**Kick-off: nacelle tilt actuator**

Our civil tiltrotor needs a hydraulic flight control actuator to swing each nacelle between helicopter and aeroplane flight. We need 40 a year, spares included.

**Work**
- Thrust 25 kN, push or pull, at 44 mm/s over 580 mm of travel.
- Life: 8,000 full conversions, out and back, at rated thrust.

**Fit**
- The wing carries it on two 35 mm trunnions, in a fork with 165 mm between its cheeks. The trunnion axis leans 25 degrees from vertical.
- The nacelle pin is 22 mm, lies 234 mm from the trunnion axis when retracted, and may tilt 2 degrees as the wing flexes.
- Retracted, everything stays within 850 mm long, 580 mm high and 320 mm deep. Mass is at most 60 kg.
- A cross shaft links the two nacelles. It ends in a 12-tooth, 18 mm spline, square to the thrust line and to the trunnion axis. It passes 112 mm from the thrust line and 161 mm behind the trunnions.

**Supplies**
- The aircraft has three separate 207 bar systems with petroleum-type oil. Any one can give this unit 10 l/min. Electrical supply is 28 V.
- The flight computers close the loop. They need three independent position signals, and can slow to a quarter of the rate wherever we ask.

**Safety**
- Losing one hydraulic system must not reduce thrust or rate.
- Losing all pressure or electrical power must leave the nacelle held and the two nacelles tied together.
- One unit must be able to move both nacelles at rated thrust if the other has no working drive.
- No single break in the extending members may release the nacelle.
- A hard fragment in the gearing should not lock it.

**Environment**
- Outdoors, -55 to +70 °C, with ice, grit and rain on the moving parts.

The designer's answer:

**Getting 580 mm of travel into 850 mm**

A hydraulic cylinder is the obvious start, but it creeps when its seals leak, and a cross shaft cannot tie two cylinders together. A ball screw can be held by a brake and linked by gears, so I take a screw.

A single screw is too long. With a 120 mm nut centred on the trunnions, the retracted length is 40 mm of eye, 234 mm to the trunnions, 60 mm of nut and 580 mm of track: 914 mm. So I telescope two stages of 290 mm. A driven outer nut works on a 68 mm hollow screw, which carries an inner nut for a 45 mm screw. Retracted, the unit measures 770 mm from eye to tail stud.

Only the outer nut is driven. Whichever stage has less friction runs first. If the outer one leads, it meets its stop, turns with the nut and drives the inner screw. Both have a 6.35 mm lead, so the rate stays the same and the full stroke takes 580 / 6.35 = 91 nut turns.

**Carrying 25 kN, and carrying it again after a break**

Each nut has six one-turn circuits of 3.969 mm balls. I estimate the inner stage at 25 kN dynamic and 89 kN static, allowing for tracks that are turned and hardened but not ground. At 25 kN that means a million turns. A conversion out and back takes 2 × 290 / 6.35 = 91 turns of each stage, so about 10,900 conversions.

The rod's weakest section is the thread relief behind the rod end, 21.6 mm outside and 12.5 mm inside: 25,000 / 244 mm² = 103 MPa, plus the joint's preload. The outer screw is thinnest at its front, where 2 mm remains between the track and the inner thread's relief: 25,000 / 392 mm² = 64 MPa. Buckling is remote. Even if the whole 814 mm from trunnion to eye were inner screw, Euler gives π² × 205,000 × 127,700 / 814² = 390 kN.

Both screws are 42CrMo4 with induction-hardened tracks; the nuts are case-hardened 16MnCr5. Each screw is backed by a second member. A steel M12 tie rod runs through the inner screw, at 25,000 / 92 = 271 MPa if it must take over. A carbon tube, 55 by 52 mm, lies inside the outer screw. Its shorter bond would see 25,000 / (π × 52 × 26) = 6 MPa. If balls are lost, bronze ribs in the outer wipers and a rib in the inner nut carry the thrust. The wipers' ribs also scrape ice and grit out of the tracks.

The outer nut runs in a matched pair of 85 × 120 × 18 angular contact bearings. The trunnion axis crosses the screw's own axis between them, so thrust enters the wing without tipping the unit. The housing is turned from stainless tube, with two milled pads for the trunnion bushes, 160 mm across. The eye holds a spherical bearing.

**Stops that cannot wedge**

A nut that runs face to face into a shoulder jams like a tightened bolt. I use dogs that meet flank to flank while their faces stay 0.5 mm clear of the opposite dog. The front pairs are 4.5 mm high. The rear pairs are thinner, so they stand 5.3 mm, which still leaves 0.5 mm as they pass just before the last turn. The dogs are sized for about 250 N m. That needs the computers to slow to a quarter of the rate at both ends and at mid-stroke, where the stages normally hand over.

**Two drives, neither able to block the other**

Two motors on one gear would add torque, but a seized one would lock both. A planetary differential adds speeds instead: brake one input and the other drives. The primary turns the ring, the backup turns the sun, and the carrier drives the nut.

At 25 kN the nut needs 25,000 × 0.00635 / 2π = 25 N m, or 28 N m with screw friction. The primary path is 5.85 to 1, so its motor needs 4.8 N m. A 3.9 cm³ piston motor gives 12.8 N m at 207 bar, about 11.6 N m after losses. The backup path is 11.4 to 1 and needs 2.5 N m; its 1.8 cm³ motor gives about 5.3 N m. At 44 mm/s the nut turns at 416 rpm, so the motors use about 9.5 and 8.6 l/min.

All drive torque passes through one gear with a 2 mm web, whose rim can flex over a fragment. The idler and the gear before the clutch have the same web. Even when the clutch slips at 42 N m, each of that gear's two meshes carries 42,000 / 28 = 1,500 N. The gear turns freely on its bearings, so its web takes no torque, only the two tooth forces, at most 2 × 1,500 / cos 20° = 3,190 N together: 3,190 / (π × 17 × 2) = 30 MPa in shear. The spur gears that carry power are case-hardened 16MnCr5, with their outer teeth hobbed.

**Holding on with everything off**

Each motor shaft has a spring-set disc brake. Eight springs give 1.78 kN on six faces at 16 mm mean radius; with 0.12 friction in oil that is 20 N m. The primary shaft needs 4.3 N m to hold 25 kN. Oil at 45 bar lifts the piston. The springs bear on the brake's own cover, so the brake stays set when motor and manifold come off.

The cross shaft joins through a mitre pair and a clutch that springs keep closed: about 42 N m against 13 N m at rated thrust. Pressure opens it only for rigging or after a jam. An unpowered motor is bypassed and turns freely, and a shuttle valve lets the other nacelle's pressure lift the primary brake. The healthy unit can then drive both.

**Castings, oil and wires**

At 40 a year, investment casting suits the gear case: A356, 5 mm walls, with bosses that would waste much of a solid block. The cover is milled from 7075, with the shaft seats bored in one set-up. One manifold, cast and drilled alike, serves both drives. Its long galleries narrow in steps, so each step guides the next drill.

Each manifold carries a servo valve, three solenoid valves, a bypass valve and a pressure transducer. The two manifolds take separate aircraft systems. Valve wires run inside the casting, in ways that no oil gallery enters, to one connector. Two 6.35 mm steel tubes join the backup manifold to the clutch. Three geared resolvers read the nut, an idler and the carrier; a fourth reads the cross shaft.

**Building and servicing it**

The outer nut is loaded on its screw first, then the complete inner stage is screwed in. Housing, front bearing and front seal follow from the front. Most gears stand on the cover while the case closes over them. The tail cap, brakes, motors, manifolds and tubes come last, so the drives can be changed without parting the gear case from its cover.

**Check against the brief**

- Thrust and rate: to be tested. Either motor has at least twice the torque needed, and its flow is below 10 l/min before leakage, for which the primary leaves only 0.5 l/min.
- Travel: met, 580 mm from stop to stop, with no overtravel to spare.
- Life: to be tested; about 10,900 conversions by calculation against 8,000. The unground tracks are the uncertainty.
- Envelope: met, about 770 × 520 × 280 mm.
- Mass: estimated at 50 kg against 60, to be weighed.
- Trunnions, fork, pin and cross shaft: met in size; the pads leave 2.5 mm at each cheek. The primary brake passes 27 mm from the lower trunnion's axis, so that cheek must be slim on its side. The primary manifold reaches into the trunnion's path about 90 mm beyond the pad, so that trunnion must be short. Both points stay open until the buyer agrees to them; otherwise the primary drive must move.
- Pin tilt: met for the tilt alone. Flat cheeks against the 28 mm ball would touch the eye at about 3 degrees. But the ball lets the rod turn about its own axis, so the screw's 28 N m, or 250 N m at a stop, can press the eye on those cheeks. Either the nacelle's maker accepts that, or the rod needs a guide, which isn't in the model.
- Loss of one system: to be tested. Either drive works alone, but when the backup drives, the primary brake must react 4.8 N m, and a fully worn one has only 5.7, so its discs are changed before that.
- Held and tied without pressure or power: met by calculation when new, to be tested when worn, since the friction of 0.12 is assumed. The brake falls from 20 to 5.7 N m after 2 mm, against 4.3 needed; the clutch falls from 42 to 16 N m after 1.5 mm, against 13. So the brake's discs are changed once the whole stack has worn by 1 mm, and the clutch's by 0.5 mm, with about 13 and 33 N m left.
- One unit moving both nacelles: to be tested. It needs 9.6 N m of the primary before gear losses. With 2% lost in each mesh, the far nut needs 4.8 / 0.98¹⁰ = 5.9 N m and the near one 4.8 / 0.98⁴ = 5.2, together 11.1. A 3.6 cm³ motor would give only 10.7, so the primary has 3.9 cm³, for 11.6 N m at 9.5 l/min. That spares only 0.5 N m and 0.5 l/min, so the mesh losses, the far motor's drag and the leakage must be measured. The 0.5 N m leaves 207 × 0.5 / 11.6 = 9 bar for the valves. If the servo valve's 15 l/min is rated at the usual 70 bar of drop, 9 bar passes 15 × √(9 / 70) = 5.4 l/min, so both nacelles move at 44 × 5.4 / 9.5 = 25 mm/s at most; the brief sets no rate for this case. The backup can't move both: it would need 2.5 / 0.98¹⁰ + 2.5 / 0.98⁴ = 5.8 N m and has 5.3.
- Second load paths: met by calculation for the inner screw: the tie rod's 271 MPa compares with a yield of at least 650 MPa for quenched and tempered 42CrMo4. Not shown for the outer screw, since the bond's 6 MPa leaves out heat. From 20 to -55 °C the steel between the tube's bonds shrinks by 459 × 0.000012 × 75 = 0.4 mm, the carbon far less. The stress from that must be worked out, and the bonds need a pull test. Missed at the rod end, whose neck and eye have no backup. The rod end must become two halves bolted side by side, each able to carry 25 kN alone, which may cost weight. How the halves share the bearing, the screw's thread and the tie rod has to be worked out. The model that follows has neither this nor the cushioned stops asked for below, and both hold up its release.
- Fragment in the gears: to be tested. Meshes away from a thin-web gear are stiff, so the idler and the gear before the clutch have thin webs too. A jam at a motor's pinion stops only that drive, and a resolver's 6 mm shaft should bend before its pinion locks the nut, which the test must show. That leaves the planets and the mitre pair: the computers lift both brakes if the planets jam, and open both nacelles' clutches if the mitre pair does.
- Position signals: met, three, each with its own pinion. All read the nut's gearing, not the rod itself.
- Electrical supply: met for the solenoid valves, which take 28 V. The resolvers need 7 V at 4 kHz, the transducers 10 V and the servo valves a control current of 8 mA, so the buyer must be asked whether the flight computers give these.
- Temperature: to be tested. Standard nitrile lip seals stiffen well before -55 °C, so these are fluorosilicone, which stays supple to about -60 °C and stands petroleum oil. It wears faster than nitrile, but the whole life is only 8,000 × 2 × 580 / 44 = 211,000 s, or 59 hours of running. The O-rings, and the captive seals of plugs and unions, are ordered in low-temperature nitrile, good to about -55 °C, since fluorosilicone tears too easily on pistons at 207 bar. The sealed bearings still need seals and grease specified for -55 °C. A cold run must show that the seals hold.
- Ice, grit and rain: to be tested. The ribs scrape the tracks, but the blackened steel screws rely on grease against rust, so a greasing interval has to be set.
- Volume: 40 a year suits these processes.

The stops remain a miss: they are not sized for a hit at full rate. A missed slow-down or a handover shifted by friction could bring one and jam a nacelle: about 4 × 250 = 1,000 N m if shock grows with speed. The lead and the carbon tube leave no room for dogs four times as strong, so the stops must be cushioned to keep a hit within 250 N m, which may cost length. The cushion's stiffness and travel have to be worked out.

design.py (build123d, millimetres) builds the pieces and their assembly, and ends with product, the parts list, where each made piece names the folder of its shop programs. Its other words: bodies: what moves as one, the first standing still; joins: how the copies of a body hold; joints: a tree, each at 0 in the pose drawn; stops: copies that meet at the end of a range; couples: gears, screws, belts and cables; followers: pushed along until they touch; springs: their two ends; cables: drawn only; order: each copy with the way it comes from, and how far; show: about six seconds of the product at work; stands: false if it is held, hung or bolted down; mounted: what a wall, door or bench holds; part_of: the larger machine; carries: the load of its use; yearly: how many are made in a year; spec: the ratings, loads, sizes and flows of such a product; drives: what moves each axis; tools: tool points with their payload; tolerances: datums, sizes and fits that matter, by piece. Part 1 of 5:

FILE: design.py
"""Pylon conversion actuator of a tiltrotor: a two-stage telescoping ball screw, turned by two hydraulic drives through a planetary differential.

Pieces on or beside the screw have their Z along it, from the gearbox's parting face toward the tail; X is the depth and Y the height.
"""

import math
from bisect import bisect
from collections import namedtuple
from functools import cache
from itertools import accumulate

from build123d import *


# ------------------------------------------------------------------ how sizes are listed

Step = namedtuple("Step", "d to d_end pitch ground")  # one length of a turned piece, up to the station "to"
Turned = namedtuple("Turned", "start outside inside edge", defaults=((), 0.5))
Drilled = namedtuple("Drilled", "at along d depth pitch reamed", defaults=(0, False))  # with a pitch: tapped to that depth
Gear = namedtuple("Gear", "module teeth start end")


def plain(d, to):
    return Step(d, to, d, 0, False)


def ground(d, to):
    return Step(d, to, d, 0, True)


def thread(d, pitch, to):
    return Step(d, to, d, pitch, False)


def cone(d, d_end, to):
    return Step(d, to, d_end, 0, False)


def polar(radius, angle, centre=(0, 0)):
    return centre[0] + radius * math.cos(math.radians(angle)), centre[1] + radius * math.sin(math.radians(angle))


def bolt_circle(radius, count, first=0, centre=(0, 0)):
    return [polar(radius, first + 360 * k / count, centre) for k in range(count)]


def bearing_of(a, b):
    """The direction from a to b, in degrees."""
    return math.degrees(math.atan2(b[1] - a[1], b[0] - a[0]))


def tip(gear):
    return gear.module * (gear.teeth + 2)


def apart(a, b):
    return a.module * (a.teeth + b.teeth) / 2


def meeting(a, from_a, b, from_b):
    """The point at these distances from a and b, left of the line from a to b."""
    span = math.dist(a, b)
    return polar(from_a, bearing_of(a, b) + math.degrees(math.acos((from_a**2 + span**2 - from_b**2) / (2 * from_a * span))), a)


def in_mesh(driver, driver_at, driver_angle, gear, at):
    """The angle at which a gear stands when its teeth lie in the driver's gaps."""
    line = bearing_of(driver_at, at)
    return line + 180 + 180 / gear.teeth - (driver_angle - line) * driver.teeth / gear.teeth


def holes(points, z, way, d, depth, pitch=0, reamed=False):
    """The same hole at each point, entering at height z and running along +Z or -Z."""
    return [Drilled((x, y, z), (0, 0, way), d, depth, pitch, reamed) for x, y in points]


def radial(r, z, d, depth, pitch=0, reamed=False, angle=0):
    """A hole from radius r toward the axis."""
    return Drilled((*polar(r, angle), z), (*polar(-1, angle), 0), d, depth, pitch, reamed)


PITCH = {3: 0.5, 4: 0.7, 5: 0.8, 6: 1.0}
CLEAR = {4: 4.5, 5: 5.5, 6: 6.6}
RUN_OUT = 3  # pitches drilled below a blind thread
SLIP = 0.04  # off a shaft that slips in
PRESS = 0.03  # on a shaft that is pressed in
LEAD_IN = 0.6  # chamfer at the mouth of a milled seat
SWELL = 0.09  # on an expander plug once it is set
DRIVE_IN = 0.06  # on the ribbed shank of a nipple, filter or check valve

# ------------------------------------------------------------------ pose and ratings

HEIGHT = 310.2  # of the screw's axis
ROLL = 25
THRUST = 25000  # N
RATE = 44  # mm/s
SUPPLY = 207  # bar

# ------------------------------------------------------------------ ball screws

LEAD = 6.35
BALL = 3.969  # picked by grade to suit each screw and nut
TRACK = 4.1  # across the round ball groove; it is turned and hardened, but not ground
TRACK_SHIFT = 0.09  # on the circle of a screw's track and off that of its nut's, so that the balls bear at 47 degrees
TRACK_LIP = 0.3  # chamfer on both edges of a screw's track
OUTER_D, OUTER_CIRCLE = 68, 68.6
INNER_D, INNER_CIRCLE = 45, 45.6
OUTER_STROKE = 290
INNER_STROKE = 290
NOSE = -176  # where the front sleeve meets the outer nut
SCREW_NOSE = -166  # front of the outer screw
FRONT, FLANGE_END = -238, -220  # of the inner nut
TAIL = 68  # tail face of the gearbox
TRACK_END, SCREW_END = 332, 376
INNER_NUT_END = -118.8
CAP_FACE = TAIL + OUTER_STROKE

# Each stage ends its travel on two dogs that meet flank to flank while the faces stay apart, so that no stop can wedge.
# The flight computers slow to a quarter of the rate at both ends and at mid-stroke, where one stage hands over to the other
DOG_HEIGHT, DOG_GAP, DOG_ARC, DOG_CORNER = 4.5, 0.5, 30, 2.2
REAR_DOG_HEIGHT = 5.3  # the rear pairs are thin, so they stand as high as the lead lets them pass one turn before the stop
INNER_DOG_BORE = INNER_D + 0.5  # the pair inside the backup tube reaches close to the screw, for a wide flank
DOG_ROOM, REAR_DOG_ROOM = DOG_HEIGHT + DOG_GAP, REAR_DOG_HEIGHT + DOG_GAP  # between the two faces, at the stop
OUTER_NUT_FRONT, OUTER_NUT_END = NOSE + DOG_ROOM, TAIL - REAR_DOG_ROOM
ROD_FACE, INNER_STOP_FACE = FRONT - DOG_GAP, INNER_NUT_END + REAR_DOG_ROOM + INNER_STROKE
INNER_STOP_END = INNER_STOP_FACE + 26
Dog = namedtuple("Dog", "face way inner outer angle height", defaults=(DOG_HEIGHT,))  # it stands on that face, from that angle on; the rest of its ring is milled away between the two radii
ROD_DOG = Dog(ROD_FACE, 1, 20.5, 31.5, -DOG_ARC)
INNER_NUT_DOGS = [Dog(FRONT + DOG_HEIGHT, -1, 23.5, 31.5, 0), Dog(INNER_NUT_END, 1, 20.5, 28.5, -DOG_ARC, REAR_DOG_HEIGHT)]
INNER_STOP_DOG = Dog(INNER_STOP_FACE, -1, 20.5, 28, 360 * INNER_STROKE / LEAD, REAR_DOG_HEIGHT)
SLEEVE_DOG = Dog(NOSE, 1, 35, 43, -DOG_ARC)
OUTER_NUT_DOGS = [Dog(OUTER_NUT_FRONT, -1, 34.5, 43.5, 0), Dog(OUTER_NUT_END, 1, 34.5, 42.5, -360 * OUTER_STROKE / LEAD - DOG_ARC, REAR_DOG_HEIGHT)]
CAP_DOG = Dog(CAP_FACE, -1, 32, 41.5, 0, REAR_DOG_HEIGHT)

# The dogs are clocked to the tracks: the rod's two stops by flats, the front sleeve by two tangs, the tail cap by a set screw in a notch
STOP_SEAT, STOP_FLATS, STOP_PLAY = 36, 30, 0.1
TANG, TANG_LENGTH = 10, 4
CAP_SCREW, CAP_SCREW_AT = 6, SCREW_END - 4
Notch = namedtuple("Notch", "side width low high")
OUTER_SCREW_NOTCHES = [*[Notch(side, TANG + STOP_PLAY, SCREW_NOSE - 6, SCREW_NOSE + TANG_LENGTH + 2.5) for side in (1, -1)], Notch(1, CAP_SCREW + STOP_PLAY, CAP_SCREW_AT - 4.5, SCREW_END + 6)]

Track = namedtuple("Track", "circle start turns")
OUTER_SCREW_TRACK = Track(OUTER_CIRCLE + TRACK_SHIFT, SCREW_NOSE - 4, 80)
INNER_SCREW_TRACK = Track(INNER_CIRCLE + TRACK_SHIFT, ROD_FACE - 4, 67)
OUTER_NUT_TRACK = Track(OUTER_CIRCLE - TRACK_SHIFT, -153, 14)
INNER_NUT_TRACK = Track(INNER_CIRCLE - TRACK_SHIFT, -227, 10)

# Each nut has six closed circuits of one turn; an insert lifts the balls over the screw's land. Turns are counted from Z = 0.
# By ISO 3408-5, less the allowances for 56 HRC and unground tracks, the inner stage is rated 25 kN dynamic and 89 kN static, the outer a fifth more
CIRCUITS = 6
Return = namedtuple("Return", "circle bore seat top turns")
OUTER_RETURN = Return(OUTER_CIRCLE, 69.6, 38.3, 40.7, [-20 + k * 4 / 3 for k in range(CIRCUITS)])
INNER_RETURN = Return(INNER_CIRCLE, 46.6, 27.2, 29.6, [-34 + k * 6 / 5 for k in range(CIRCUITS)])
RETURN_BODY, RETURN_HEAD, RETURN_WIDTH, RETURN_CORNER = 18, 24, 12, 3.2
RETURN_LIFT = 2

# A rib in each bronze wiper follows the track and scrapes ice and grit from it. The wipers sit on shoulders, and with a like rib in the inner nut
# they carry the thrust, push or pull, if the balls are lost
RIB_PLAY, OUTER_RIB_BORE, INNER_RIB_BORE = 0.2, 65.2, 42.2
OUTER_WIPER_D, OUTER_WIPER_LENGTH, OUTER_WIPERS_AT = 74, 12, ((-161, 1), (40, -1))  # open face, and the way into the nut
INNER_WIPER_D, INNER_WIPER_FROM, INNER_WIPER_TO = 52, FRONT + DOG_HEIGHT, -223.5
SAFETY_RIB_FROM, SAFETY_RIB_TO = -160, -141
Rib = namedtuple("Rib", "circle crest start turns")
OUTER_WIPER_RIB = Rib(OUTER_SCREW_TRACK.circle, OUTER_D, -8, 4)
INNER_WIPER_RIB = Rib(INNER_SCREW_TRACK.circle, INNER_D, INNER_WIPER_FROM - LEAD, 3)
SAFETY_RIB = Rib(INNER_SCREW_TRACK.circle, INNER_D, SAFETY_RIB_FROM - LEAD, 4)
RIB_TRIM, RIB_TRIM_DEPTH, RIB_TRIM_WIDTH = (0.7, 2), 1.5, 5  # an outer wiper's rib is milled off where its middle lies so far beyond a face
WIPER_SCREW, WIPER_SCREW_LENGTH, WIPER_DIMPLE = 3, 4, 1.2  # two set screws hold each wiper by its dimples
OUTER_DIMPLES_AT, INNER_DIMPLES_AT, INNER_DIMPLE_ANGLES = 8, (INNER_WIPER_FROM + INNER_WIPER_TO) / 2, (67.5, -67.5)

# Grease goes in between the circuits, through flush nipples in the front sleeve and the bearing spacer
NIPPLE_D, NIPPLE_LENGTH, GREASE_WAY = 4, 3.3, 2
INNER_GREASE_AT, OUTER_GREASE_AT = -30.5 * LEAD, -17.5 * LEAD

THRUST_SEAT, THRUST_BORE = 85.01, 119.99  # k5 and K6
OUTER_SCREW = Turned(SCREW_NOSE, [ground(OUTER_D, TRACK_END), plain(62, 336), thread(62, 1.5, SCREW_END)], [thread(60, 1.5, -146), plain(60.6, -141), plain(56, SCREW_END)])
INNER_SCREW = Turned(-269, [thread(24, 1.5, -255), plain(21.6, -252), plain(STOP_SEAT - STOP_PLAY, ROD_FACE), ground(INNER_D, INNER_STOP_FACE), plain(STOP_SEAT - STOP_PLAY, INNER_STOP_END - 1)],
                     [plain(12.5, -145), cone(12.5, 25, -142.7), plain(25, INNER_STOP_END - 1)])
OUTER_NUT = Turned(OUTER_NUT_FRONT - DOG_HEIGHT,
                   [plain(81.6, OUTER_NUT_FRONT), thread(84, 1.5, -155), plain(81.6, -151), ground(THRUST_SEAT, -130.5), plain(83.6, -43), ground(THRUST_SEAT, -22), plain(95, -10), plain(104, 8),
                    ground(82 - SLIP, 21), ground(80, OUTER_NUT_END), plain(79, OUTER_NUT_END + REAR_DOG_HEIGHT)],
                   [ground(OUTER_WIPER_D, OUTER_WIPERS_AT[0][0] + OUTER_WIPER_LENGTH), plain(OUTER_RETURN.bore, -70), plain(73.6, -55), plain(71, OUTER_WIPERS_AT[1][0] - OUTER_WIPER_LENGTH),
                    ground(OUTER_WIPER_D, OUTER_NUT_END + REAR_DOG_HEIGHT)], 0.4)
INNER_NUT = Turned(FRONT, [plain(81, FLANGE_END), ground(64 - SLIP, SCREW_NOSE - 0.5), plain(57.6, -162), thread(60, 1.5, -146), plain(51.9, INNER_NUT_END + REAR_DOG_HEIGHT)],
                   [ground(INNER_WIPER_D, INNER_WIPER_TO), plain(INNER_RETURN.bore, -168), plain(51, SAFETY_RIB_FROM), plain(INNER_RIB_BORE, SAFETY_RIB_TO),
                    plain(INNER_DOG_BORE, INNER_NUT_END + REAR_DOG_HEIGHT)], 0.4)
FRONT_SLEEVE = Turned(FLANGE_END, [plain(81, NOSE + DOG_HEIGHT), plain(69.6, SCREW_NOSE + TANG_LENGTH)],
                      [ground(64, INNER_GREASE_AT - 2), plain(66, INNER_GREASE_AT + 2), ground(64, SCREW_NOSE + TANG_LENGTH)], 0.4)
OUTER_WIPER = Turned(0, [plain(OUTER_WIPER_D - STOP_PLAY, OUTER_WIPER_LENGTH)], [plain(OUTER_RIB_BORE, OUTER_WIPER_LENGTH)], 0.3)
OUTER_WIPER_FACES = [(0, -1), (OUTER_WIPER_LENGTH, 1)]
INNER_WIPER = Turned(INNER_WIPER_FROM, [plain(INNER_WIPER_D - STOP_PLAY, INNER_WIPER_TO)], [plain(INNER_RIB_BORE, INNER_WIPER_TO)], 0.3)
ROD_STOP = Turned(-256, [plain(56, -251), plain(63, -246), plain(59, -243), plain(63, ROD_FACE), plain(58, ROD_FACE + DOG_HEIGHT)],
                  [plain(STOP_FLATS - 1, ROD_FACE), plain(INNER_D + 1, ROD_FACE + DOG_HEIGHT)], 0.3)
ROD_STOP_FLATS = 60  # for the spanner that holds the screw while the rod end is tightened
INNER_STOP = Turned(INNER_STOP_FACE - REAR_DOG_HEIGHT, [plain(51.2, INNER_STOP_FACE + 6), plain(44, INNER_STOP_END)], [plain(INNER_DOG_BORE, INNER_STOP_FACE), plain(STOP_FLATS - 1, INNER_STOP_END)], 0.3)
GUIDE_RING = Turned(INNER_STOP_FACE + 6, [plain(51.8, INNER_STOP_END - 0.2)], [plain(44.15, INNER_STOP_END - 0.2)])  # loose between the stop's collar and the washer
GUIDE_WASHER = Turned(INNER_STOP_END, [plain(50, INNER_STOP_END + 6)], [plain(12.5, INNER_STOP_END + 6)], 0.3)
TIE_ROD = Turned(-289, [thread(12, 1.25, -269), plain(12, INNER_STOP_END + 2), thread(12, 1.25, INNER_STOP_END + 27)])
TIE_ROD_FLATS, TIE_ROD_FLATS_FROM = 9, INNER_STOP_END + 20
BACKUP_TUBE = Turned(-145, [plain(55, 368)], [plain(52, 368)], 0.2)  # second load path of the outer screw
CAP_LOCK_RING = Turned(TRACK_END + 1, [plain(OUTER_D, CAP_FACE)], [plain(62.6, 338), thread(62, 1.5, CAP_FACE)])
CAP_FLOOR = 381
TAIL_CAP = Turned(CAP_FACE - REAR_DOG_HEIGHT, [plain(78, 384), cone(78, 66, 388)], [plain(OUTER_D + 1, CAP_FACE), thread(62, 1.5, SCREW_END), plain(62.6, CAP_FLOOR), plain(16.5, 388)], 0.3)

# The tail nut, at 60 N m, clamps the cap on the tube end's shoulder through a shim picked to fill the gap; a key in the stud holds it, so the bonded tube feels neither pull nor twist.
# The air that the rod pumps passes through the stud and a filter
TAIL_SHIM, STUD_END, STUD_SOCKET, VENT_FILTER = (16, 22, 0.5), 408, 8, (6, 4)
TUBE_END = Turned(340, [plain(51.9, 368), plain(55.8, 374), plain(26, CAP_FLOOR - TAIL_SHIM[2]), plain(15.9, 386), thread(16, 2, STUD_END)], [plain(42, 364), plain(0, STUD_END)])
TUBE_END_HOLES = [*holes([(0, 0)], TUBE_END.inside[0].to, 1, VENT_FILTER[0], VENT_FILTER[1] + 1, reamed=True), *holes([(0, 0)], STUD_END, -1, STUD_SOCKET - 0.1, STUD_SOCKET + 3),
                  *holes([(0, 0)], STUD_END, -1, 4, 40)]

# The inner nut is tightened to 300 N m by a pin spanner. Within 9 degrees one of its eight holes then meets one of the sleeve's five, and takes the lock screw
LOCK_CIRCLE = 36
INNER_NUT_HOLES = [
    *holes(bolt_circle(LOCK_CIRCLE, 8), FRONT, 1, CLEAR[4], FLANGE_END - FRONT),
    *[hole for angle in INNER_DIMPLE_ANGLES for hole in (radial(40.5, INNER_DIMPLES_AT, 3.5, 8, angle=angle), radial(32.5, INNER_DIMPLES_AT, WIPER_SCREW, 6.8, PITCH[3], angle=angle))],
    radial(32, INNER_GREASE_AT, GREASE_WAY, 9.5),
]
SLEEVE_NIPPLE = radial(40.5, INNER_GREASE_AT, NIPPLE_D, NIPPLE_LENGTH + 0.7, reamed=True)
SLEEVE_HOLES = [*holes(bolt_circle(LOCK_CIRCLE, 5), FLANGE_END, 1, 4, 9, PITCH[4]), SLEEVE_NIPPLE, radial(40.5, INNER_GREASE_AT, GREASE_WAY, 8)]
OUTER_WIPER_HOLES = [radial(OUTER_WIPER_D / 2, OUTER_DIMPLES_AT, WIPER_SCREW + 0.1, WIPER_DIMPLE, angle=angle) for angle in (0, 180)]
INNER_WIPER_HOLES = [radial(INNER_WIPER_D / 2, INNER_DIMPLES_AT, WIPER_SCREW + 0.1, WIPER_DIMPLE, angle=angle) for angle in INNER_DIMPLE_ANGLES]
OUTER_NUT_SIDE_HOLES = [*[radial(41, z + way * OUTER_DIMPLES_AT, WIPER_SCREW, 4.3, PITCH[3], angle=360 * z / LEAD + angle) for z, way in OUTER_WIPERS_AT for angle in (0, 180)],
                        radial(42, OUTER_GREASE_AT, GREASE_WAY, 8)]
CAP_LOCK_RING_HOLES = [radial(OUTER_D / 2, 346, 5, 4, angle=angle) for angle in (30, -30)]  # for a hook spanner
TAIL_CAP_HOLES = [radial(39, CAP_SCREW_AT, CAP_SCREW, 9, PITCH[6]), *holes(bolt_circle(26, 2), TAIL_CAP.outside[-1].to, -1, 5, 4)]  # the last two for a pin spanner

# ------------------------------------------------------------------ rod end

EYE_AT, EYE_D, EYE_WIDTH = -322, 80, 24
EYE_BORE, EYE_BALL, EYE_BALL_WIDTH, EYE_RACE, EYE_RACE_WIDTH = 22, 38.1, 28, 42, 20  # spherical bearing GE 22 PW, ISO 12240-1 series K
NECK_D, NECK_BLEND, CHEEK_BLEND, COLLAR_D, COLLAR_FROM, COLLAR_TO = 52, 20, 10, 54, -270, ROD_STOP.start
EAR_AT, EAR_R, EAR_WIDTH, EAR_BLEND = (34, -263), 7, 16, 4.2
SLIT, SLIT_DEPTH = 1.6, 38  # the rod end is jammed on the rod stop at 250 N m, then pinched on screw and tie rod
LUBE_SLOT, LUBE_DEPTH = 4, 1
EYE_MOUTHS = [Drilled((side * EYE_WIDTH / 2, 0, EYE_AT), (-side, 0, 0), EYE_RACE, LEAD_IN) for side in (1, -1)]

# The race is a push fit, so that the liner isn't pinched; both mouths of the eye are then staked over its chamfers
EYE_SEAT_BAND, EYE_RACE_EDGE, STAKE_DEPTH = [-0.005, 0.009], 0.5, 1.6
STAKED_D, LIP_TOP = EYE_RACE - 2 * EYE_RACE_EDGE, EYE_WIDTH / 2 - LUBE_DEPTH
EYE_LIP = Turned(EYE_RACE_WIDTH / 2 - EYE_RACE_EDGE, [plain(EYE_RACE, LIP_TOP)], [cone(EYE_RACE, STAKED_D, EYE_RACE_WIDTH / 2), plain(STAKED_D, LIP_TOP)], 0)
STAKED_MOUTHS = [mouth._replace(d=STAKED_D, depth=STAKE_DEPTH) for mouth in EYE_MOUTHS]

ROD_END_HOLES = [
    Drilled((0, 0, COLLAR_TO), (0, 0, -1), 24, 15, 1.5),
    Drilled((0, 0, COLLAR_TO - 20), (0, 0, -1), 12, 14, 1.25),
    *[Drilled((EAR_WIDTH / 2, side * EAR_AT[0], EAR_AT[1]), (-1, 0, 0), 5, EAR_WIDTH, PITCH[5]) for side in (1, -1)],
    *[Drilled((-EAR_WIDTH / 2, side * EAR_AT[0], EAR_AT[1]), (1, 0, 0), CLEAR[5], EAR_WIDTH / 2 - SLIT / 2) for side in (1, -1)],
]

# ------------------------------------------------------------------ nut housing

THRUST_BEARING = (85, 120, 18)  # 71917 with seals, which aren't drawn. The spacer is ground to the housing's shoulders, so the pair keeps the preload that it is sold with
THRUST_AT = (-150, -40)
HOUSING_D, HOUSING_FRONT, PAD_END, LUG_TOP = 140, -161, -30, -22
COVER_FLANGE, COVER_TOP = -14, -27
PAD_SPAN, PAD_WIDTH, PAD_BLEND = 160, 70, 6.2
SOCKET_AT, SOCKET_SEAT, SOCKET_DEPTH, SOCKET_FLANGE, SOCKET_RECESS = -88, 42, 20, 57, 5
FLANGE_D, LUG_CIRCLE, LUG_R, LUG_BLEND, SPIGOT_D = 148, 81, 8, 6.5, 126
SHORT_LUGS, LONG_LUGS = (55, 18, -55, -125), (-162, 162, 125)  # degrees from the cross shaft's far side; the long screws reach the case
NUT_HOUSING = Turned(HOUSING_FRONT, [plain(176, PAD_END), plain(HOUSING_D, LUG_TOP), plain(179, COVER_FLANGE), plain(SPIGOT_D - 0.15, -10)],
                     [thread(122, 1, -153), plain(122.6, -150.5), ground(THRUST_BORE, -132), plain(110, -40), ground(THRUST_BORE, -22), plain(121, -10)])
HOUSING_HOLES = holes([polar(LUG_CIRCLE, a) for a in SHORT_LUGS + LONG_LUGS], COVER_FLANGE, -1, CLEAR[6], COVER_FLANGE - LUG_TOP)
SERVICE_PORT, SERVICE_SPOT = radial(HOUSING_D / 2 - 0.6, OUTER_GREASE_AT, 8, 14.7, 1), 13  # the grease gun reaches the spacer's nipple through it
SOCKET_MOUTHS = [Drilled((0, side * (PAD_SPAN / 2 - SOCKET_RECESS), SOCKET_AT), (0, -side, 0), SOCKET_SEAT, LEAD_IN) for side in (1, -1)]
GIMBAL_BUSH = Turned(-SOCKET_DEPTH + 0.5, [ground(SOCKET_SEAT + PRESS, -SOCKET_RECESS), plain(SOCKET_FLANGE - 0.4, 0)], [ground(35, -4.5), cone(35, 49, 0)])  # for a 35 mm trunnion
BEARING_SPACER = Turned(-132, [plain(92, -40)], [plain(85.1, -40)])
SPACER_NIPPLE = radial(46, OUTER_GREASE_AT, NIPPLE_D, 3.6, reamed=True)
FRONT_SEAL, TAIL_SEAL, TAIL_SEAL_AT = (95, 110, 10), (80, 95, 8), TAIL - 2
LOCK_RING = Turned(NOSE + 0.5, [ground(FRONT_SEAL[0], THRUST_AT[0])], [thread(84, 1.5, -155), plain(85.2, THRUST_AT[0])])
LOCK_RING_HOLES = [radial(FRONT_SEAL[0] / 2, -167, 3, 6.5, PITCH[3], angle=45), *holes(bolt_circle(44.8, 4), NOSE + 0.5, 1, 3, 4)]  # for a set screw and a pin spanner
SEAL_CARRIER = Turned(-169, [plain(112, -164), plain(126, HOUSING_FRONT), plain(120.4, -159), thread(122, 1, -151)], [plain(97, -162), plain(FRONT_SEAL[1], -151)])
SEAL_CARRIER_HOLES = holes(bolt_circle(52.3, 2), SEAL_CARRIER.start, 1, 4, 4)  # for a pin spanner

# ------------------------------------------------------------------ gear train

MESH_FROM, MESH_TO = 8, 20  # the main plane
HUB_FROM, HUB_TO = 7, 21
DRIVE = Gear(2, 64, MESH_FROM, MESH_TO)
ANTI_JAM = Gear(2, 42, MESH_FROM, MESH_TO)
REDUCTION = Gear(2, 40, MESH_FROM, MESH_TO)
CLUTCH = Gear(2, 28, MESH_FROM, MESH_TO)
CARRIER = Gear(2, 44, MESH_FROM, MESH_TO)
PICKUP = Gear(2, 17, MESH_FROM, 14)
PINION = Gear(2, 17, -33, -23)  # from the brake housing's foot
RING = Gear(2, 50, -4, 6)
INPUT = Gear(2, 36, 35, 45)
SUN = Gear(1.25, 21, -2.5, 6.5)
PLANET = Gear(1.25, 18, -2.4, 6.6)
ANNULUS = Gear(1.25, SUN.teeth + 2 * PLANET.teeth, -2.5, 6)
SENSOR = Gear(1, 48, 21.5, 24.5)  # along the cross shaft
PRESSURE_ANGLE = 20
BACKLASH = 0.05  # modules off each gear's tooth

AXIS = (0, 0)
CROSS_OFFSET = 112
CLUTCH_AT = polar(CROSS_OFFSET, 90 - ROLL)
ANTI_JAM_AT = polar(apart(DRIVE, ANTI_JAM), -16)
REDUCTION_AT = meeting(CLUTCH_AT, apart(CLUTCH, REDUCTION), ANTI_JAM_AT, apart(ANTI_JAM, REDUCTION))
SUN_AT = polar(apart(ANTI_JAM, CARRIER), 255, ANTI_JAM_AT)
PRIMARY_AT = polar(apart(RING, PINION), 194, SUN_AT)
BACKUP_AT = polar(apart(INPUT, PINION), 135, SUN_AT)
IDLER_AT = polar(apart(DRIVE, REDUCTION), 253)
RESOLVERS_AT = [polar(apart(DRIVE, PICKUP), 196), polar(apart(REDUCTION, PICKUP), 231, IDLER_AT), polar(apart(CARRIER, PICKUP), 278, SUN_AT)]
AXLES_AT = [ANTI_JAM_AT, REDUCTION_AT, IDLER_AT]
PLANET_CIRCLE = apart(SUN, PLANET)

B6900, B6901, B6903, B3001 = (10, 22, 6), (12, 24, 6), (17, 30, 7), (12, 28, 12)
HK0808, HK2012 = (8, 12, 8), (20, 26, 12)
IN_STEEL, IN_ALLOY = 0.015, 0.03  # off the seat of a drawn cup or a turning outer ring: N6 and R6
END_FLOAT = 0.2  # of each shaft and each gear on its axle
SHAFT, SHOULDER = 12, 15.5
KEY, KEY_LENGTH, KEY_IN_SHAFT, KEY_IN_HUB = 4, 16, 2.5, 1.8  # DIN 6885
GEAR_SEAT, GEAR_SEAT_BAND = B6901[1] - IN_STEEL, [-0.009, 0.004]  # 24 N6: the outer rings turn with the gear, and their C3 play allows for the press
TWO_BEARINGS = [ground(GEAR_SEAT, HUB_FROM + 6), plain(20, HUB_TO - 6), ground(GEAR_SEAT, HUB_TO)]
DRIVE_GEAR = Turned(MESH_FROM, [plain(tip(DRIVE), MESH_TO)], [ground(82, MESH_TO)])
DRIVE_BOLTS = bolt_circle(46.5, 6, 30)
DRIVE_GEAR_HOLES = holes(DRIVE_BOLTS, MESH_TO, -1, CLEAR[5], MESH_TO - MESH_FROM)
OUTER_NUT_HOLES = [*holes(DRIVE_BOLTS, MESH_FROM, -1, 5, 10, PITCH[5]), *OUTER_NUT_SIDE_HOLES]
ANTI_JAM_GEAR = Turned(HUB_FROM, [plain(32, MESH_FROM), plain(tip(ANTI_JAM), MESH_TO), plain(32, HUB_TO)], TWO_BEARINGS, 0.3)
ANTI_JAM_RIM, REDUCTION_RIM, THIN_WEB, WEB_BLEND = 70, 66, 2, 2  # the thin web lets the rim roll over debris
REDUCTION_GEAR = Turned(HUB_FROM, [plain(32, MESH_FROM), plain(tip(REDUCTION), MESH_TO), plain(32, HUB_TO)], TWO_BEARINGS, 0.3)
CARRIER_GEAR = Turned(HUB_FROM, [plain(66, MESH_FROM), plain(tip(CARRIER), MESH_TO), plain(66, HUB_TO)], TWO_BEARINGS, 0.3)
PLANET_PIN, PLANET_PIN_LENGTH, PLANET_PIN_FROM = 8, 22, -2.2
CARRIER_HOLES = holes(bolt_circle(PLANET_CIRCLE, 3), HUB_TO, -1, PLANET_PIN - 0.02, HUB_TO - HUB_FROM, reamed=True)
PLANET_GEAR = Turned(PLANET.start, [plain(tip(PLANET), PLANET.end)], [ground(HK0808[1] - IN_STEEL, PLANET.end)], 0.3)
RING_GEAR = Turned(RING.start, [plain(tip(RING), RING.end)], [ground(76, ANNULUS.start), plain(69.4, RING.end)], 0.3)
RING_BOLTS = bolt_circle(42, 6)
RING_GEAR_HOLES = holes(RING_BOLTS, RING.start, 1, 4, RING.end - RING.start, PITCH[4])
RING_BEARING_FROM, RING_BEARING_TO = -15.5, -3.5  # two rows at an angle take the tilt of the overhung teeth, and hold the ring gear endwise
RING_HUB = Turned(-16, [plain(36, -8), plain(94.6, RING.start), plain(76 - SLIP, -2.8)], [ground(B3001[1] - IN_STEEL, RING_BEARING_TO), plain(25, -2.8)], 0.3)
RING_HUB_HOLES = holes(RING_BOLTS, -8, 1, CLEAR[4], 4)
SUN_BEARINGS_AT, CLUTCH_BEARINGS_AT = (-23, 49), (-7, 24)
SUN_SHAFT = Turned(-23, [ground(10, -17), ground(SHAFT, RING_BEARING_TO), plain(SHOULDER, SUN.start), plain(tip(SUN), SUN.end), plain(SHOULDER, HUB_FROM), ground(SHAFT, 55)], (), 0.3)
SUN_SPACER = Turned(-17, [plain(13.8, RING_BEARING_FROM)], [plain(SHAFT + 0.05, RING_BEARING_FROM)], 0)
SUN_KEY_AT = 38
INPUT_GEAR = Turned(HUB_TO, [plain(SHOULDER, HUB_TO + 1), plain(22, INPUT.start), plain(tip(INPUT), INPUT.end), plain(22, 48), plain(SHOULDER, 49)], [ground(SHAFT + 0.02, 49)], 0.3)
CLUTCH_GEAR = Turned(-1, [plain(SHOULDER, 0), plain(22, MESH_FROM), plain(tip(CLUTCH), MESH_TO), plain(22, 23), plain(SHOULDER, 24)], [ground(SHAFT + 0.02, 24)], 0.3)
CLUTCH_KEY_AT = 12
GEAR_AXLE = Turned(-10, [plain(SHAFT + PRESS, 0), plain(SHOULDER, HUB_FROM), plain(SHAFT, HUB_TO), plain(SHAFT - SLIP, 31)], (), 0.3)
PICKUP_PINION = Turned(PICKUP.start, [plain(tip(PICKUP), PICKUP.end), plain(16, HUB_TO)], [plain(6, HUB_TO)], 0.3)
PICKUP_HOLES = [Drilled((8, 0, 17.5), (-1, 0, 0), 3, 6, PITCH[3])]

# ------------------------------------------------------------------ gear case and cover

WALL = 5
CASE_STEP, STEP_FLOOR, CASE_FLOOR, CASE_PADS = 28, 23, 62, 56
AXLE_FACE = HUB_TO + END_FLOAT  # of the axles' bosses, milled with the joint face
SUMP_AT, CHIP_AT = (-48, -176), (-45, -186)
NEAR_SIDE = [(AXIS, 75), (RESOLVERS_AT[0], 27), (RESOLVERS_AT[1], 27), (SUMP_AT, 34), (RESOLVERS_AT[2], 27)]  # circles that the wall runs round
CASE_RIM = [(CLUTCH_AT, 37), ((-10, 92), -15), *NEAR_SIDE, (SUN_AT, 60), (ANTI_JAM_AT, 52), (REDUCTION_AT, 50)]
CASE_DEEP = [*NEAR_SIDE, (SUN_AT, 47)]
CASE_EDGE, FLOOR_BLEND, BOSS_R, BOSS_LENGTH = 4, 1.5, 6.5, 24
RIM_SCREWS = [(30, 135), (92, 115), (143, 63), (153, -21), (140, -114), (109, -189), (40, -203), (-25, -208), (-67, -204), (-85, -174), (-94, -138), (-97, -103), (-100, -75), (-103, -40)]
DOWELS, DOWEL_D, DOWEL_DEPTH = [(149, 24), (8, -205)], 6, 12
DOWEL_SLOT = (7, DOWEL_D + 0.02)  # in the case, the second dowel enters a slot that points at the first
SHORT_BOLTS = [polar(LUG_CIRCLE, a - ROLL) for a in SHORT_LUGS]
LONG_BOLTS = [polar(LUG_CIRCLE, a - ROLL) for a in LONG_LUGS]
CASE_RIBS = [(12, 72, 138), (-30, 72, 150)]  # direction, from, to
RIB_WIDTH, RIB_HEIGHT = 5, 24
RIM_PAD, RIM_PAD_TOP = [(LONG_BOLTS[0], 8.5), (RESOLVERS_AT[0], 29)], 20  # a flat facet on the near side of both flanges
TAPERED_BOSSES, TAPER_TIP, TAPER_END = [(LONG_BOLTS[0], 8.3, (-82, 11)), (LONG_BOLTS[1], BOSS_R, (-52, 49))], 3, 48  # centre, radius, and where the tip sinks into the wall
NEAR_WALL = bearing_of(*RESOLVERS_AT[:2]) - 90  # the way that the case's near wall faces
WALL_RIBS = [polar(25, 150, RESOLVERS_AT[0]), polar(10, NEAR_WALL + 90, polar(25, NEAR_WALL, RESOLVERS_AT[0]))]
WALL_RIB_R, WALL_RIB_FROM = 4.5, 45
SIGHT_AT, SIGHT_BOSS, SPOT_OVER = (-104, -75, 39), 35, 0.2  # face of the oil level glass
OIL_PLUG_AT, OIL_PLUG_BOSS = (-97, -127, 53), 14
FILLER_AT, FILLER_BOSS = (54, 145, 15), 22
CLIPS_AT, CLIP_BOSS = [(-105, -54, 27), (-100, -110, 36)], 11
RESOLVER_BORE, RESOLVER_BOLT_R, RESOLVER_BOLT_ANGLES = 19.05, 19, (0, 142, 218)  # size 8 servo mount
BRAKE_PILOT, BRAKE_BOLT_R, LOBE_BOLT = 42, 34.3, (17, -65)
ANGLE_PILOT = 32
ANGLE_BOLTS = bolt_circle(23.5, 4, 45 - ROLL, CLUTCH_AT)
COVER_PAD = [((-75, -52), 26), (RESOLVERS_AT[1], 27), (SUMP_AT, 34), ((5, -185), 20), (SUN_AT, 26)]
COVER_SUMP = [((-78, -72), 12), (RESOLVERS_AT[1], 16), ((-53, -178), 18), ((-48, -122), 10)]
COVER_POCKETS = [(SUN_AT, 55, 9), (PRIMARY_AT, 23, 9), (SUN_AT, 19, 17)]  # radius, depth
COVER_BORE, COVER_SUMP_DEPTH, COVER_LOBE_R, RIM_BLEND = 110, 21, 27, 4.2


def resolver_bolts(centre):
    return [polar(RESOLVER_BOLT_R, a, centre) for a in RESOLVER_BOLT_ANGLES]


def brake_bolts(centre, roll=ROLL, hand=1):
    """Four round the pilot and one in the lobe; hand -1 for the brake that faces forward."""
    return [*bolt_circle(BRAKE_BOLT_R, 4, 45 - roll, centre), polar(hand * LOBE_BOLT[0], -roll, polar(LOBE_BOLT[1], 90 - roll, centre))]


CASE_JOINT_HOLES = [
    *holes(RIM_SCREWS, 0, 1, 5, 13, PITCH[5]),
    *holes(LONG_BOLTS, 0, 1, 6, 15, PITCH[6]),
    *holes(DOWELS[:1], 0, 1, DOWEL_D, DOWEL_DEPTH, reamed=True),
    *holes(AXLES_AT, AXLE_FACE, 1, SHAFT, 11, reamed=True),
]
CASE_TAIL_HOLES = [
    *holes(RESOLVERS_AT, TAIL, -1, RESOLVER_BORE, TAIL - CASE_FLOOR, reamed=True),
    *holes([p for at in RESOLVERS_AT for p in resolver_bolts(at)], TAIL, -1, 4, 8, PITCH[4]),
    *holes(brake_bolts(BACKUP_AT), TAIL, -1, 5, TAIL - CASE_PADS, PITCH[5]),
    *holes([CHIP_AT], TAIL, -1, 14, TAIL - CASE_PADS, 1.5),
]
CASE_FOOT_HOLES = holes(ANGLE_BOLTS, STEP_FLOOR, 1, CLEAR[5], CASE_STEP - STEP_FLOOR)
CASE_SIDE_HOLES = [Drilled(SIGHT_AT, (1, 0, 0), 22, 12, 1.5), Drilled(OIL_PLUG_AT, (1, 0, 0), 8, 10, 1), Drilled(FILLER_AT, (0, -1, 0), 12, 15, 1.5),
                   *[Drilled(at, (1, 0, 0), 4, 7, PITCH[4]) for at in CLIPS_AT]]
COVER_JOINT_HOLES = [
    *holes(RIM_SCREWS, 0, -1, CLEAR[5], -COVER_FLANGE),
    *holes(LONG_BOLTS, 0, -1, CLEAR[6], -COVER_FLANGE),
    *holes(SHORT_BOLTS, 0, -1, 6, -COVER_FLANGE, PITCH[6]),
    *holes(DOWELS, 0, -1, DOWEL_D, -COVER_FLANGE, reamed=True),
]
COVER_TOP_HOLES = holes(brake_bolts(PRIMARY_AT, hand=-1), COVER_TOP, 1, 5, 11, PITCH[5])
COVER_SEATS = [(AXIS, SPIGOT_D, COVER_FLANGE, -9.7), (PRIMARY_AT, BRAKE_PILOT, COVER_TOP, -9), (SUN_AT, B6900[1], -23, -17), (SUN_AT, 18, -24, -23),
               (CLUTCH_AT, B6901[1], -7 - END_FLOAT, 0), (CLUTCH_AT, 20, -8, -7), *[(at, SHAFT, -10.5, 0) for at in AXLES_AT]]  # diameter, from, to
CASE_SEATS = [(AXIS, TAIL_SEAL[1], TAIL_SEAL_AT - TAIL_SEAL[2], TAIL), (AXIS, 84, CASE_PADS, TAIL), (BACKUP_AT, BRAKE_PILOT, CASE_PADS, TAIL), (CLUTCH_AT, ANGLE_PILOT, STEP_FLOOR, CASE_STEP),
              (SUN_AT, B6901[1], 49, 55 + END_FLOAT), (SUN_AT, 20, 55 + END_FLOAT, 56)]
COVER_MOUTHS = [mouth for at, z, way, d in (([AXIS], COVER_FLANGE, 1, SPIGOT_D), ([PRIMARY_AT], COVER_TOP, 1, BRAKE_PILOT), ([SUN_AT], -17, -1, B6900[1]), ([CLUTCH_AT], 0, -1, B6901[1]),
                                            (AXLES_AT, 0, -1, SHAFT)) for mouth in holes(at, z, way, d, LEAD_IN)]
CASE_MOUTHS = [mouth for at, z, way, d in (([AXIS], TAIL, -1, TAIL_SEAL[1]), ([BACKUP_AT], TAIL, -1, BRAKE_PILOT), (RESOLVERS_AT, TAIL, -1, RESOLVER_BORE), ([CLUTCH_AT], CASE_STEP, -1, ANGLE_PILOT),
                                           ([SUN_AT], SUN_BEARINGS_AT[1], 1, B6901[1]), (AXLES_AT, AXLE_FACE, 1, SHAFT)) for mouth in holes(at, z, way, d, LEAD_IN)]

# ------------------------------------------------------------------ angle gearbox: X along the screw, Y along the gimbal axis, Z along the cross shaft

CROSS_AT = 73  # station of the cross shaft
SENSOR_AT = (0, apart(SENSOR, SENSOR))
ANGLE_BACK, ANGLE_FLOOR, ANGLE_FLANGE, ANGLE_JOINT, ANGLE_FACE = -34, -24, 34, 40, 45
ANGLE_FOOT, ANGLE_TAIL, ANGLE_HALF, ANGLE_BODY_R, ANGLE_ROOM_R = CASE_STEP - CROSS_AT, 50, 32, 33, 27
PEAR = [(AXIS, 43), ((0, 51), 36)]
PEAR_SCREWS = [(0, 91), (-36, 66), (36, 66), (-44, 21), (44, 21), (-39, -28), (39, -28), (0, -48)]
PEAR_DOWELS = [(-9, 89), (9, -47)]  # reamed through cover and housing while they are screwed together; the two then stay a pair
PEAR_LUG, PEAR_BLEND = 5, 3.2
PORT_MOUTH, PORT_RECESS, PORT_FLOOR = 63, 45, 38
REGISTER_D, REGISTER_FLOOR = 62, 36  # the cover's spigot leaves 3 of wall behind the port's funnel
CROSS_BEARING, CROSS_BEARING_AT = (25, 37, 10), 25  # 3805
CROSS_SEAL, PORT_BOSS_D, PORT_BOSS_TOP = (25, 35, 4), 41, 40.5  # the lip seal lies flush in a boss on the funnel's floor, outside the circlip
ANGLE_JOINT_HOLES = [*holes(PEAR_SCREWS, ANGLE_JOINT, -1, 4, ANGLE_JOINT - ANGLE_FLANGE, PITCH[4]), *holes(PEAR_DOWELS, ANGLE_JOINT, -1, 3, ANGLE_JOINT - ANGLE_FLANGE, reamed=True)]
# The angle gearbox and the clutch share a bath of their own, up to the clutch's axis, behind lip seals in the foot and the port. A key reaches the sensor gear's set screw through the filler
ANGLE_SEAL, ANGLE_SEAL_AT, ANGLE_SPOT = (15, 22, 5), ANGLE_FOOT + 3, 13
ANGLE_PORTS = [Drilled((31.2, SENSOR_AT[1], 16.5), (-1, 0, 0), 8, 4.8, 1), *holes([(0, 10), (0, -20)], ANGLE_BACK, 1, 8, ANGLE_FLOOR - ANGLE_BACK, 1)]  # filler, level, drain
ANGLE_BACK_HOLES = [*holes([SENSOR_AT], ANGLE_BACK, 1, RESOLVER_BORE, 10, reamed=True), *holes(resolver_bolts(SENSOR_AT), ANGLE_BACK, 1, 4, 10, PITCH[4]), *ANGLE_PORTS[1:]]
ANGLE_FOOT_HOLES = [Drilled((ANGLE_FOOT, y, z), (1, 0, 0), 5, 9, PITCH[5]) for y, z in bolt_circle(23.5, 4, 45)]
CLUTCH_BOLTS = bolt_circle(35, 4, 45)
ANGLE_TAIL_HOLES = [Drilled((ANGLE_TAIL, y, z), (-1, 0, 0), 5, 11, PITCH[5]) for y, z in CLUTCH_BOLTS]
MITRE_BEARING, MITRE_BEARING_AT = (40, 52, 7), 28.5  # 71808
ANGLE_BORES = [(B6901[1], ANGLE_FOOT - 4, ANGLE_FOOT + 2), (ANGLE_SEAL[1], ANGLE_FOOT + 2, ANGLE_SEAL_AT + ANGLE_SEAL[2]), (20, ANGLE_SEAL_AT + ANGLE_SEAL[2], -20),
               (47, 0, MITRE_BEARING_AT), (MITRE_BEARING[1], MITRE_BEARING_AT, 35), (56, 35, ANGLE_TAIL)]  # diameter, from, to
ANGLE_MOUTHS = [*[Drilled((high, 0, 0), (-1, 0, 0), d, LEAD_IN) for d, _, high in ANGLE_BORES[-2:]], Drilled((ANGLE_BORES[0][1], 0, 0), (1, 0, 0), B6901[1], LEAD_IN),
                *holes([SENSOR_AT], ANGLE_BACK, 1, RESOLVER_BORE, LEAD_IN)]
ANGLE_COVER_MOUTHS = [*holes([AXIS], CROSS_BEARING_AT + 0.2, 1, CROSS_BEARING[1] - PRESS, LEAD_IN), *holes([AXIS], PORT_BOSS_TOP, -1, CROSS_SEAL[1], LEAD_IN)]
ANGLE_COVER_HOLES = [*holes(PEAR_SCREWS, ANGLE_FACE, -1, CLEAR[4], ANGLE_FACE - ANGLE_JOINT), *holes(PEAR_DOWELS, ANGLE_FACE, -1, 3, ANGLE_FACE - ANGLE_JOINT, reamed=True)]

# Mitre pair, both with Z from the cones' apex
MITRE_MODULE, MITRE_TEETH, MITRE_DEDENDUM, MITRE_BACKLASH = 2.5, 14, 1.25, 0.1
MITRE_HEAD = [cone(22.4, 37.8, 16.1), plain(37.8, 17.2), cone(37.8, 31, 20.3)]
MITRE_START = 11.1
MITRE_BUSH, MITRE_BUSH_AT = (SHAFT, 14, 15), 12  # the pinion runs on it while the clutch is open
MITRE_PINION = Turned(MITRE_START, [*MITRE_HEAD, plain(31, 27), ground(MITRE_BEARING[0] + 0.02, 35.5), plain(43.4, 36), plain(50.6, 42)], [ground(MITRE_BUSH[1] - PRESS, 42)], 0.3)
MITRE_GEAR = Turned(MITRE_START, [*MITRE_HEAD, plain(31, SENSOR.start), plain(tip(SENSOR), SENSOR.end), plain(28, CROSS_BEARING_AT), ground(CROSS_BEARING[0], 35),
                                  plain(23.9, 36.3), ground(CROSS_SEAL[0], PORT_BOSS_TOP - 1), cone(CROSS_SEAL[0], 23.8, PORT_BOSS_TOP)],
                    [plain(0, 21), plain(15.5, PORT_BOSS_TOP)], 0.3)
SPLINE_TEETH, SPLINE_MAJOR, SPLINE_MINOR, SPLINE_FROM = 12, 18, 15.5, 24  # socket for the cross shaft
SENSOR_GEAR = Turned(13, [plain(16, SENSOR.start), plain(tip(SENSOR), SENSOR.end)], [plain(6, SENSOR.end)], 0.3)
SENSOR_HOLES = [Drilled((8, 0, 16.5), (-1, 0, 0), 3, 6, PITCH[3])]

# Discs of the two brakes and the clutch, ground to thickness. The bronze ones slide on a splined hub, and have slots for the oil
DISC, STEEL_DISCS = 2, 4
STEEL_DISC_D, STEEL_DISC_BORE, FRICTION_DISC_D = 46, 25, 39
OIL_SLOTS, OIL_SLOT, OIL_SLOT_DEPTH = 6, 1.5, 5
HEXAGON, BRAKE_HEXAGON, HEXAGON_PLAY, DISC_PLAY = 10, 14, 0.06, 0.2
DISC_PINS, DISC_PIN, DISC_PIN_LENGTH, DISC_PIN_IN = bolt_circle(22, 3, 90), 4, 22, 6
DISC_PIN_SEAT = DISC_PIN - 0.02
STACK = DISC * (2 * STEEL_DISCS - 1)
SPLINE = Gear(1, 22, 1.6, 12.5)  # from the foot of the stack
CLUTCH_HUB, BRAKE_HUB = [Turned(SPLINE.start, [plain(tip(SPLINE), SPLINE.end)], [plain(across - 0.2, SPLINE.end)], 0.3) for across in (HEXAGON, BRAKE_HEXAGON)]

# A piston seal at full pressure is an O-ring with a back-up ring on its far side
BACK_UP, BACK_UP_CUT = 1.2, 0.3
Seal = namedtuple("Seal", "root bore cord start back_up")  # back-up ring: -1 at the start of the groove, 1 at its end, 0 for none


def groove_end(seal):
    return seal.start + 1.35 * seal.cord + (BACK_UP + 0.2) * abs(seal.back_up)


def grooved(seal, land=plain, play=SLIP):
    """The land before a seal, and its groove."""
    return land(seal.bore - play, seal.start), plain(seal.root, groove_end(seal))


# Clutch, with Z from the cones' apex, drawn engaged. Five disc springs press six faces with 3.6 kN: 42 N m in oil, for 13 at the rated thrust, and 16 after 1.5 of wear.
# So it stays engaged when pressure or power is lost; 135 bar under the piston's head open it, for rigging
CLUTCH_STACK_AT, CLUTCH_LIFT, CLUTCH_WEAR = 42, 0.8, 2
MITRE_PINION_HOLES = holes(DISC_PINS, CLUTCH_STACK_AT, -1, DISC_PIN_SEAT, DISC_PIN_IN, reamed=True)
CLUTCH_HUB_FROM, CLUTCH_HUB_TO = [CROSS_AT + CLUTCH_STACK_AT + z for z in (SPLINE.start, SPLINE.end)]
CLUTCH_SHAFT = Turned(-7, [ground(SHAFT, 30), ground(ANGLE_SEAL[0], 38), ground(SHAFT - SLIP, CLUTCH_HUB_FROM), plain(11.6, CLUTCH_HUB_TO)],
                      [plain(0, CLUTCH_HUB_TO - 9.2), plain(6.5, CLUTCH_HUB_TO)], 0.3)
CLUTCH_BEARING, CLUTCH_BEARING_AT, CLUTCH_WASHER = (20, 35, 4), 58.3, 1  # AXK 2035 between two washers

PRESSURE_PLATE = Turned(CLUTCH_STACK_AT + STACK, [plain(39.8, 59.1)], [plain(0, CLUTCH_BEARING_AT), plain(CLUTCH_BEARING[1] + 0.2, 59.1)], 0.2)  # centred between the pins
DISC_SPRING, DISC_SPRINGS, DISC_SPRING_FITTED, DISC_SPRINGS_AT = (20.4, 40, 2), 5, 2.62, 64.4  # DIN 2093, each 3.1 high when free
SPRING_SHIM, SPRING_SHIM_AT = (28, 40, 1), DISC_SPRINGS_AT + DISC_SPRINGS * DISC_SPRING_FITTED
PAD_TOP, CYLINDER_FLOOR, CYLINDER_END, PISTON_STOP = 77.4, 102, 114, 116
THRUST_PAD = Turned(59, [plain(CLUTCH_BEARING[0] - 0.1, CLUTCH_BEARING_AT + CLUTCH_BEARING[2]), plain(CLUTCH_BEARING[1], DISC_SPRINGS_AT), plain(20, PAD_TOP)], (), 0.3)
THRUST_PAD_HOLES = [*holes([AXIS], PAD_TOP, -1, 8, 11, 1), *holes(bolt_circle(7, 2), THRUST_PAD.start, 1, 3, 3)]  # the last two for a pin spanner
ROD_SEAL, NECK_SEAL, HEAD_SEAL, CAP_SEAL = Seal(7.5, 10, 1.5, 83, 0), Seal(9.5, 12, 1.5, 96.3, -1), Seal(21, 24, 2, 106.5, 1), Seal(29, 32, 2, 109, 0)
CLUTCH_PISTON = Turned(68, [thread(8, 1, 75), plain(6.5, PAD_TOP), *grooved(ROD_SEAL, ground), ground(ROD_SEAL.bore - SLIP, 93), *grooved(NECK_SEAL, ground),
                            ground(NECK_SEAL.bore - SLIP, CYLINDER_FLOOR + CLUTCH_WEAR), *grooved(HEAD_SEAL, ground), ground(HEAD_SEAL.bore - SLIP, PISTON_STOP - CLUTCH_LIFT)], (), 0.3)
PISTON_DRAIN_AT = 91  # what leaks past the head runs through the piston to the room between the rod's two seals
CLUTCH_PISTON_HOLES = [*holes([AXIS], PISTON_STOP - CLUTCH_LIFT, -1, 3, PISTON_STOP - PISTON_DRAIN_AT), radial(ROD_SEAL.bore / 2, PISTON_DRAIN_AT, 2, ROD_SEAL.bore / 2),
                       *holes(bolt_circle(8, 2), PISTON_STOP - CLUTCH_LIFT, -1, 3, 3)]
CLUTCH_CYLINDER = Turned(35.5, [plain(56 - SLIP, ANGLE_TAIL), plain(84, 57), plain(57, 68), plain(47, 99), plain(32.4, 100.6), thread(34, 1, 107), *grooved(CAP_SEAL),
                                plain(CAP_SEAL.bore - SLIP, CYLINDER_END)],
                         [plain(51.4, 62), plain(DISC_SPRING[1] + 1, SPRING_SHIM_AT + SPRING_SHIM[2]), plain(ROD_SEAL.bore, 87.5), cone(ROD_SEAL.bore, NECK_SEAL.bore, 89.5),
                          plain(NECK_SEAL.bore, CYLINDER_FLOOR), plain(HEAD_SEAL.bore, 112.5), cone(HEAD_SEAL.bore, HEAD_SEAL.bore + 1.4, CYLINDER_END)], 0.3)
CLUTCH_FLANGE, CLUTCH_CORNER = 62, 6
CLUTCH_PORTS = [(85, 190), (92, 140)]  # station and direction: pressure, drain
CLUTCH_PORT_R, CLUTCH_SPOT = 22, 16
CLUTCH_HOLES = [
    *holes(CLUTCH_BOLTS, 57, -1, CLEAR[5], 7),
    *[radial(CLUTCH_PORT_R, z, 10, 9.5, 1, angle=angle) for z, angle in CLUTCH_PORTS],
    *holes([polar(9.5, CLUTCH_PORTS[0][1])], CYLINDER_FLOOR, -1, 2.5, CYLINDER_FLOOR - CLUTCH_PORTS[0][0]),  # from the pressure port to the room under the piston's head
    radial(CLUTCH_PORT_R, CLUTCH_PORTS[1][0], 3, 17, angle=CLUTCH_PORTS[1][1]),  # drains the room between the rod's two seals
]
CAP_TOP, CAP_HEXAGON = 120, 17
CLUTCH_CAP = Turned(99, [plain(40, 117), cone(40, 34, CAP_TOP), plain(19.4, 126)], [thread(34, 1, 106.2), plain(34.6, 108), plain(CAP_SEAL.bore, 114.5), plain(26, PISTON_STOP), plain(0, 126)], 0.3)
Spring = namedtuple("Spring", "wire outer coils free fitted")
CLUTCH_SPRING = Spring(1, 6, 5, 14, 10.7)  # lifts the pressure plate when the clutch opens

# ------------------------------------------------------------------ brakes, with Z outward from the gearbox

BRAKE_LENGTH, BRAKE_R, LOBE_WIDTH, LOBE_END, LOBE_CORNER, LOBE_BLEND = 51, 40, 48, 88, 12, 8.5
BRAKE_STACK_AT, BRAKE_LIFT, BRAKE_WEAR, BRAKE_STEP = 12, 0.7, 2, 37
BRAKE_SPIGOT, WINDOW_FROM, WINDOW_TO, WINDOW_CORNER, WINDOW_R = 14, 7, 18, 19.8, 3.2
LOBE_WINDOW_AT, LOBE_WINDOW, LOBE_WINDOW_FLOOR = -71, 26, 12
PINION_BEARING_AT = 4.5
SMALL_SEAL, LARGE_SEAL = Seal(46, 49, 2, 31.5, -1), Seal(52, 55, 2, 42.2, 1)
BRAKE_BORES = [(HK2012[1] - IN_ALLOY, -BRAKE_SPIGOT, PINION_BEARING_AT), (B6903[1], PINION_BEARING_AT, BRAKE_STACK_AT), (SMALL_SEAL.bore, BRAKE_STACK_AT, BRAKE_STEP),
               (LARGE_SEAL.bore, BRAKE_STEP, BRAKE_LENGTH)]
MANIFOLD_BOLTS = [(-12, 32), (-BRAKE_BOLT_R, 0), (31, 15), (-15, -58)]

# The springs bear on a cover of the brake's own, so it stays set when manifold and motor come off; with Z from the housing's face
BRAKE_COVER_D, BRAKE_COVER_T, BRAKE_COVER_PILOT, BRAKE_COVER_LUG, BRAKE_COVER_BLEND = 58, 3, 2.5, 5.5, 4.2
BRAKE_COVER_ANGLES, BRAKE_COVER_CIRCLE = (80, 203, 337), 33
BRAKE_COVER = Turned(-BRAKE_COVER_PILOT, [plain(LARGE_SEAL.bore - SLIP, 0), plain(2 * (BRAKE_COVER_CIRCLE + BRAKE_COVER_LUG) + 2, BRAKE_COVER_T)], [plain(13, BRAKE_COVER_T)])
BRAKE_COVER_BOLTS = [polar(BRAKE_COVER_CIRCLE, angle) for angle in BRAKE_COVER_ANGLES]
BRAKE_COVER_HOLES = holes(BRAKE_COVER_BOLTS, BRAKE_COVER_T, -1, CLEAR[4], BRAKE_COVER_T)

# The release gallery passes a cross bore. In the primary brake a shuttle valve sits there, so that the other nacelle's line lifts it too; the backup has a plug
RELEASE_PORT, RELEASE_AT, RELEASE_SEAL = (0, -78), 38.5, (5, 1.5)
SHUTTLE_AT, SHUTTLE_OUT, BLEED_AT = -43, -8, -76
SHUTTLE_PORT, BLEED_PORT = Drilled((0.3 - LOBE_WIDTH / 2, SHUTTLE_AT, RELEASE_AT), (1, 0, 0), 10, 9.5, 1), Drilled((LOBE_WIDTH / 2 - 1.2, BLEED_AT, RELEASE_AT), (-1, 0, 0), 8, 10, 1)
BRAKE_SPOTS, BRAKE_SPOT_REACH = [(BLEED_PORT, 13), (SHUTTLE_PORT, 22)], 3
RELEASE_WAYS = [Drilled((x, -LOBE_END, RELEASE_AT), (0, 1, 0), 4, depth) for x, depth in ((RELEASE_PORT[0], LOBE_END + SHUTTLE_AT), (SHUTTLE_OUT, 54))]
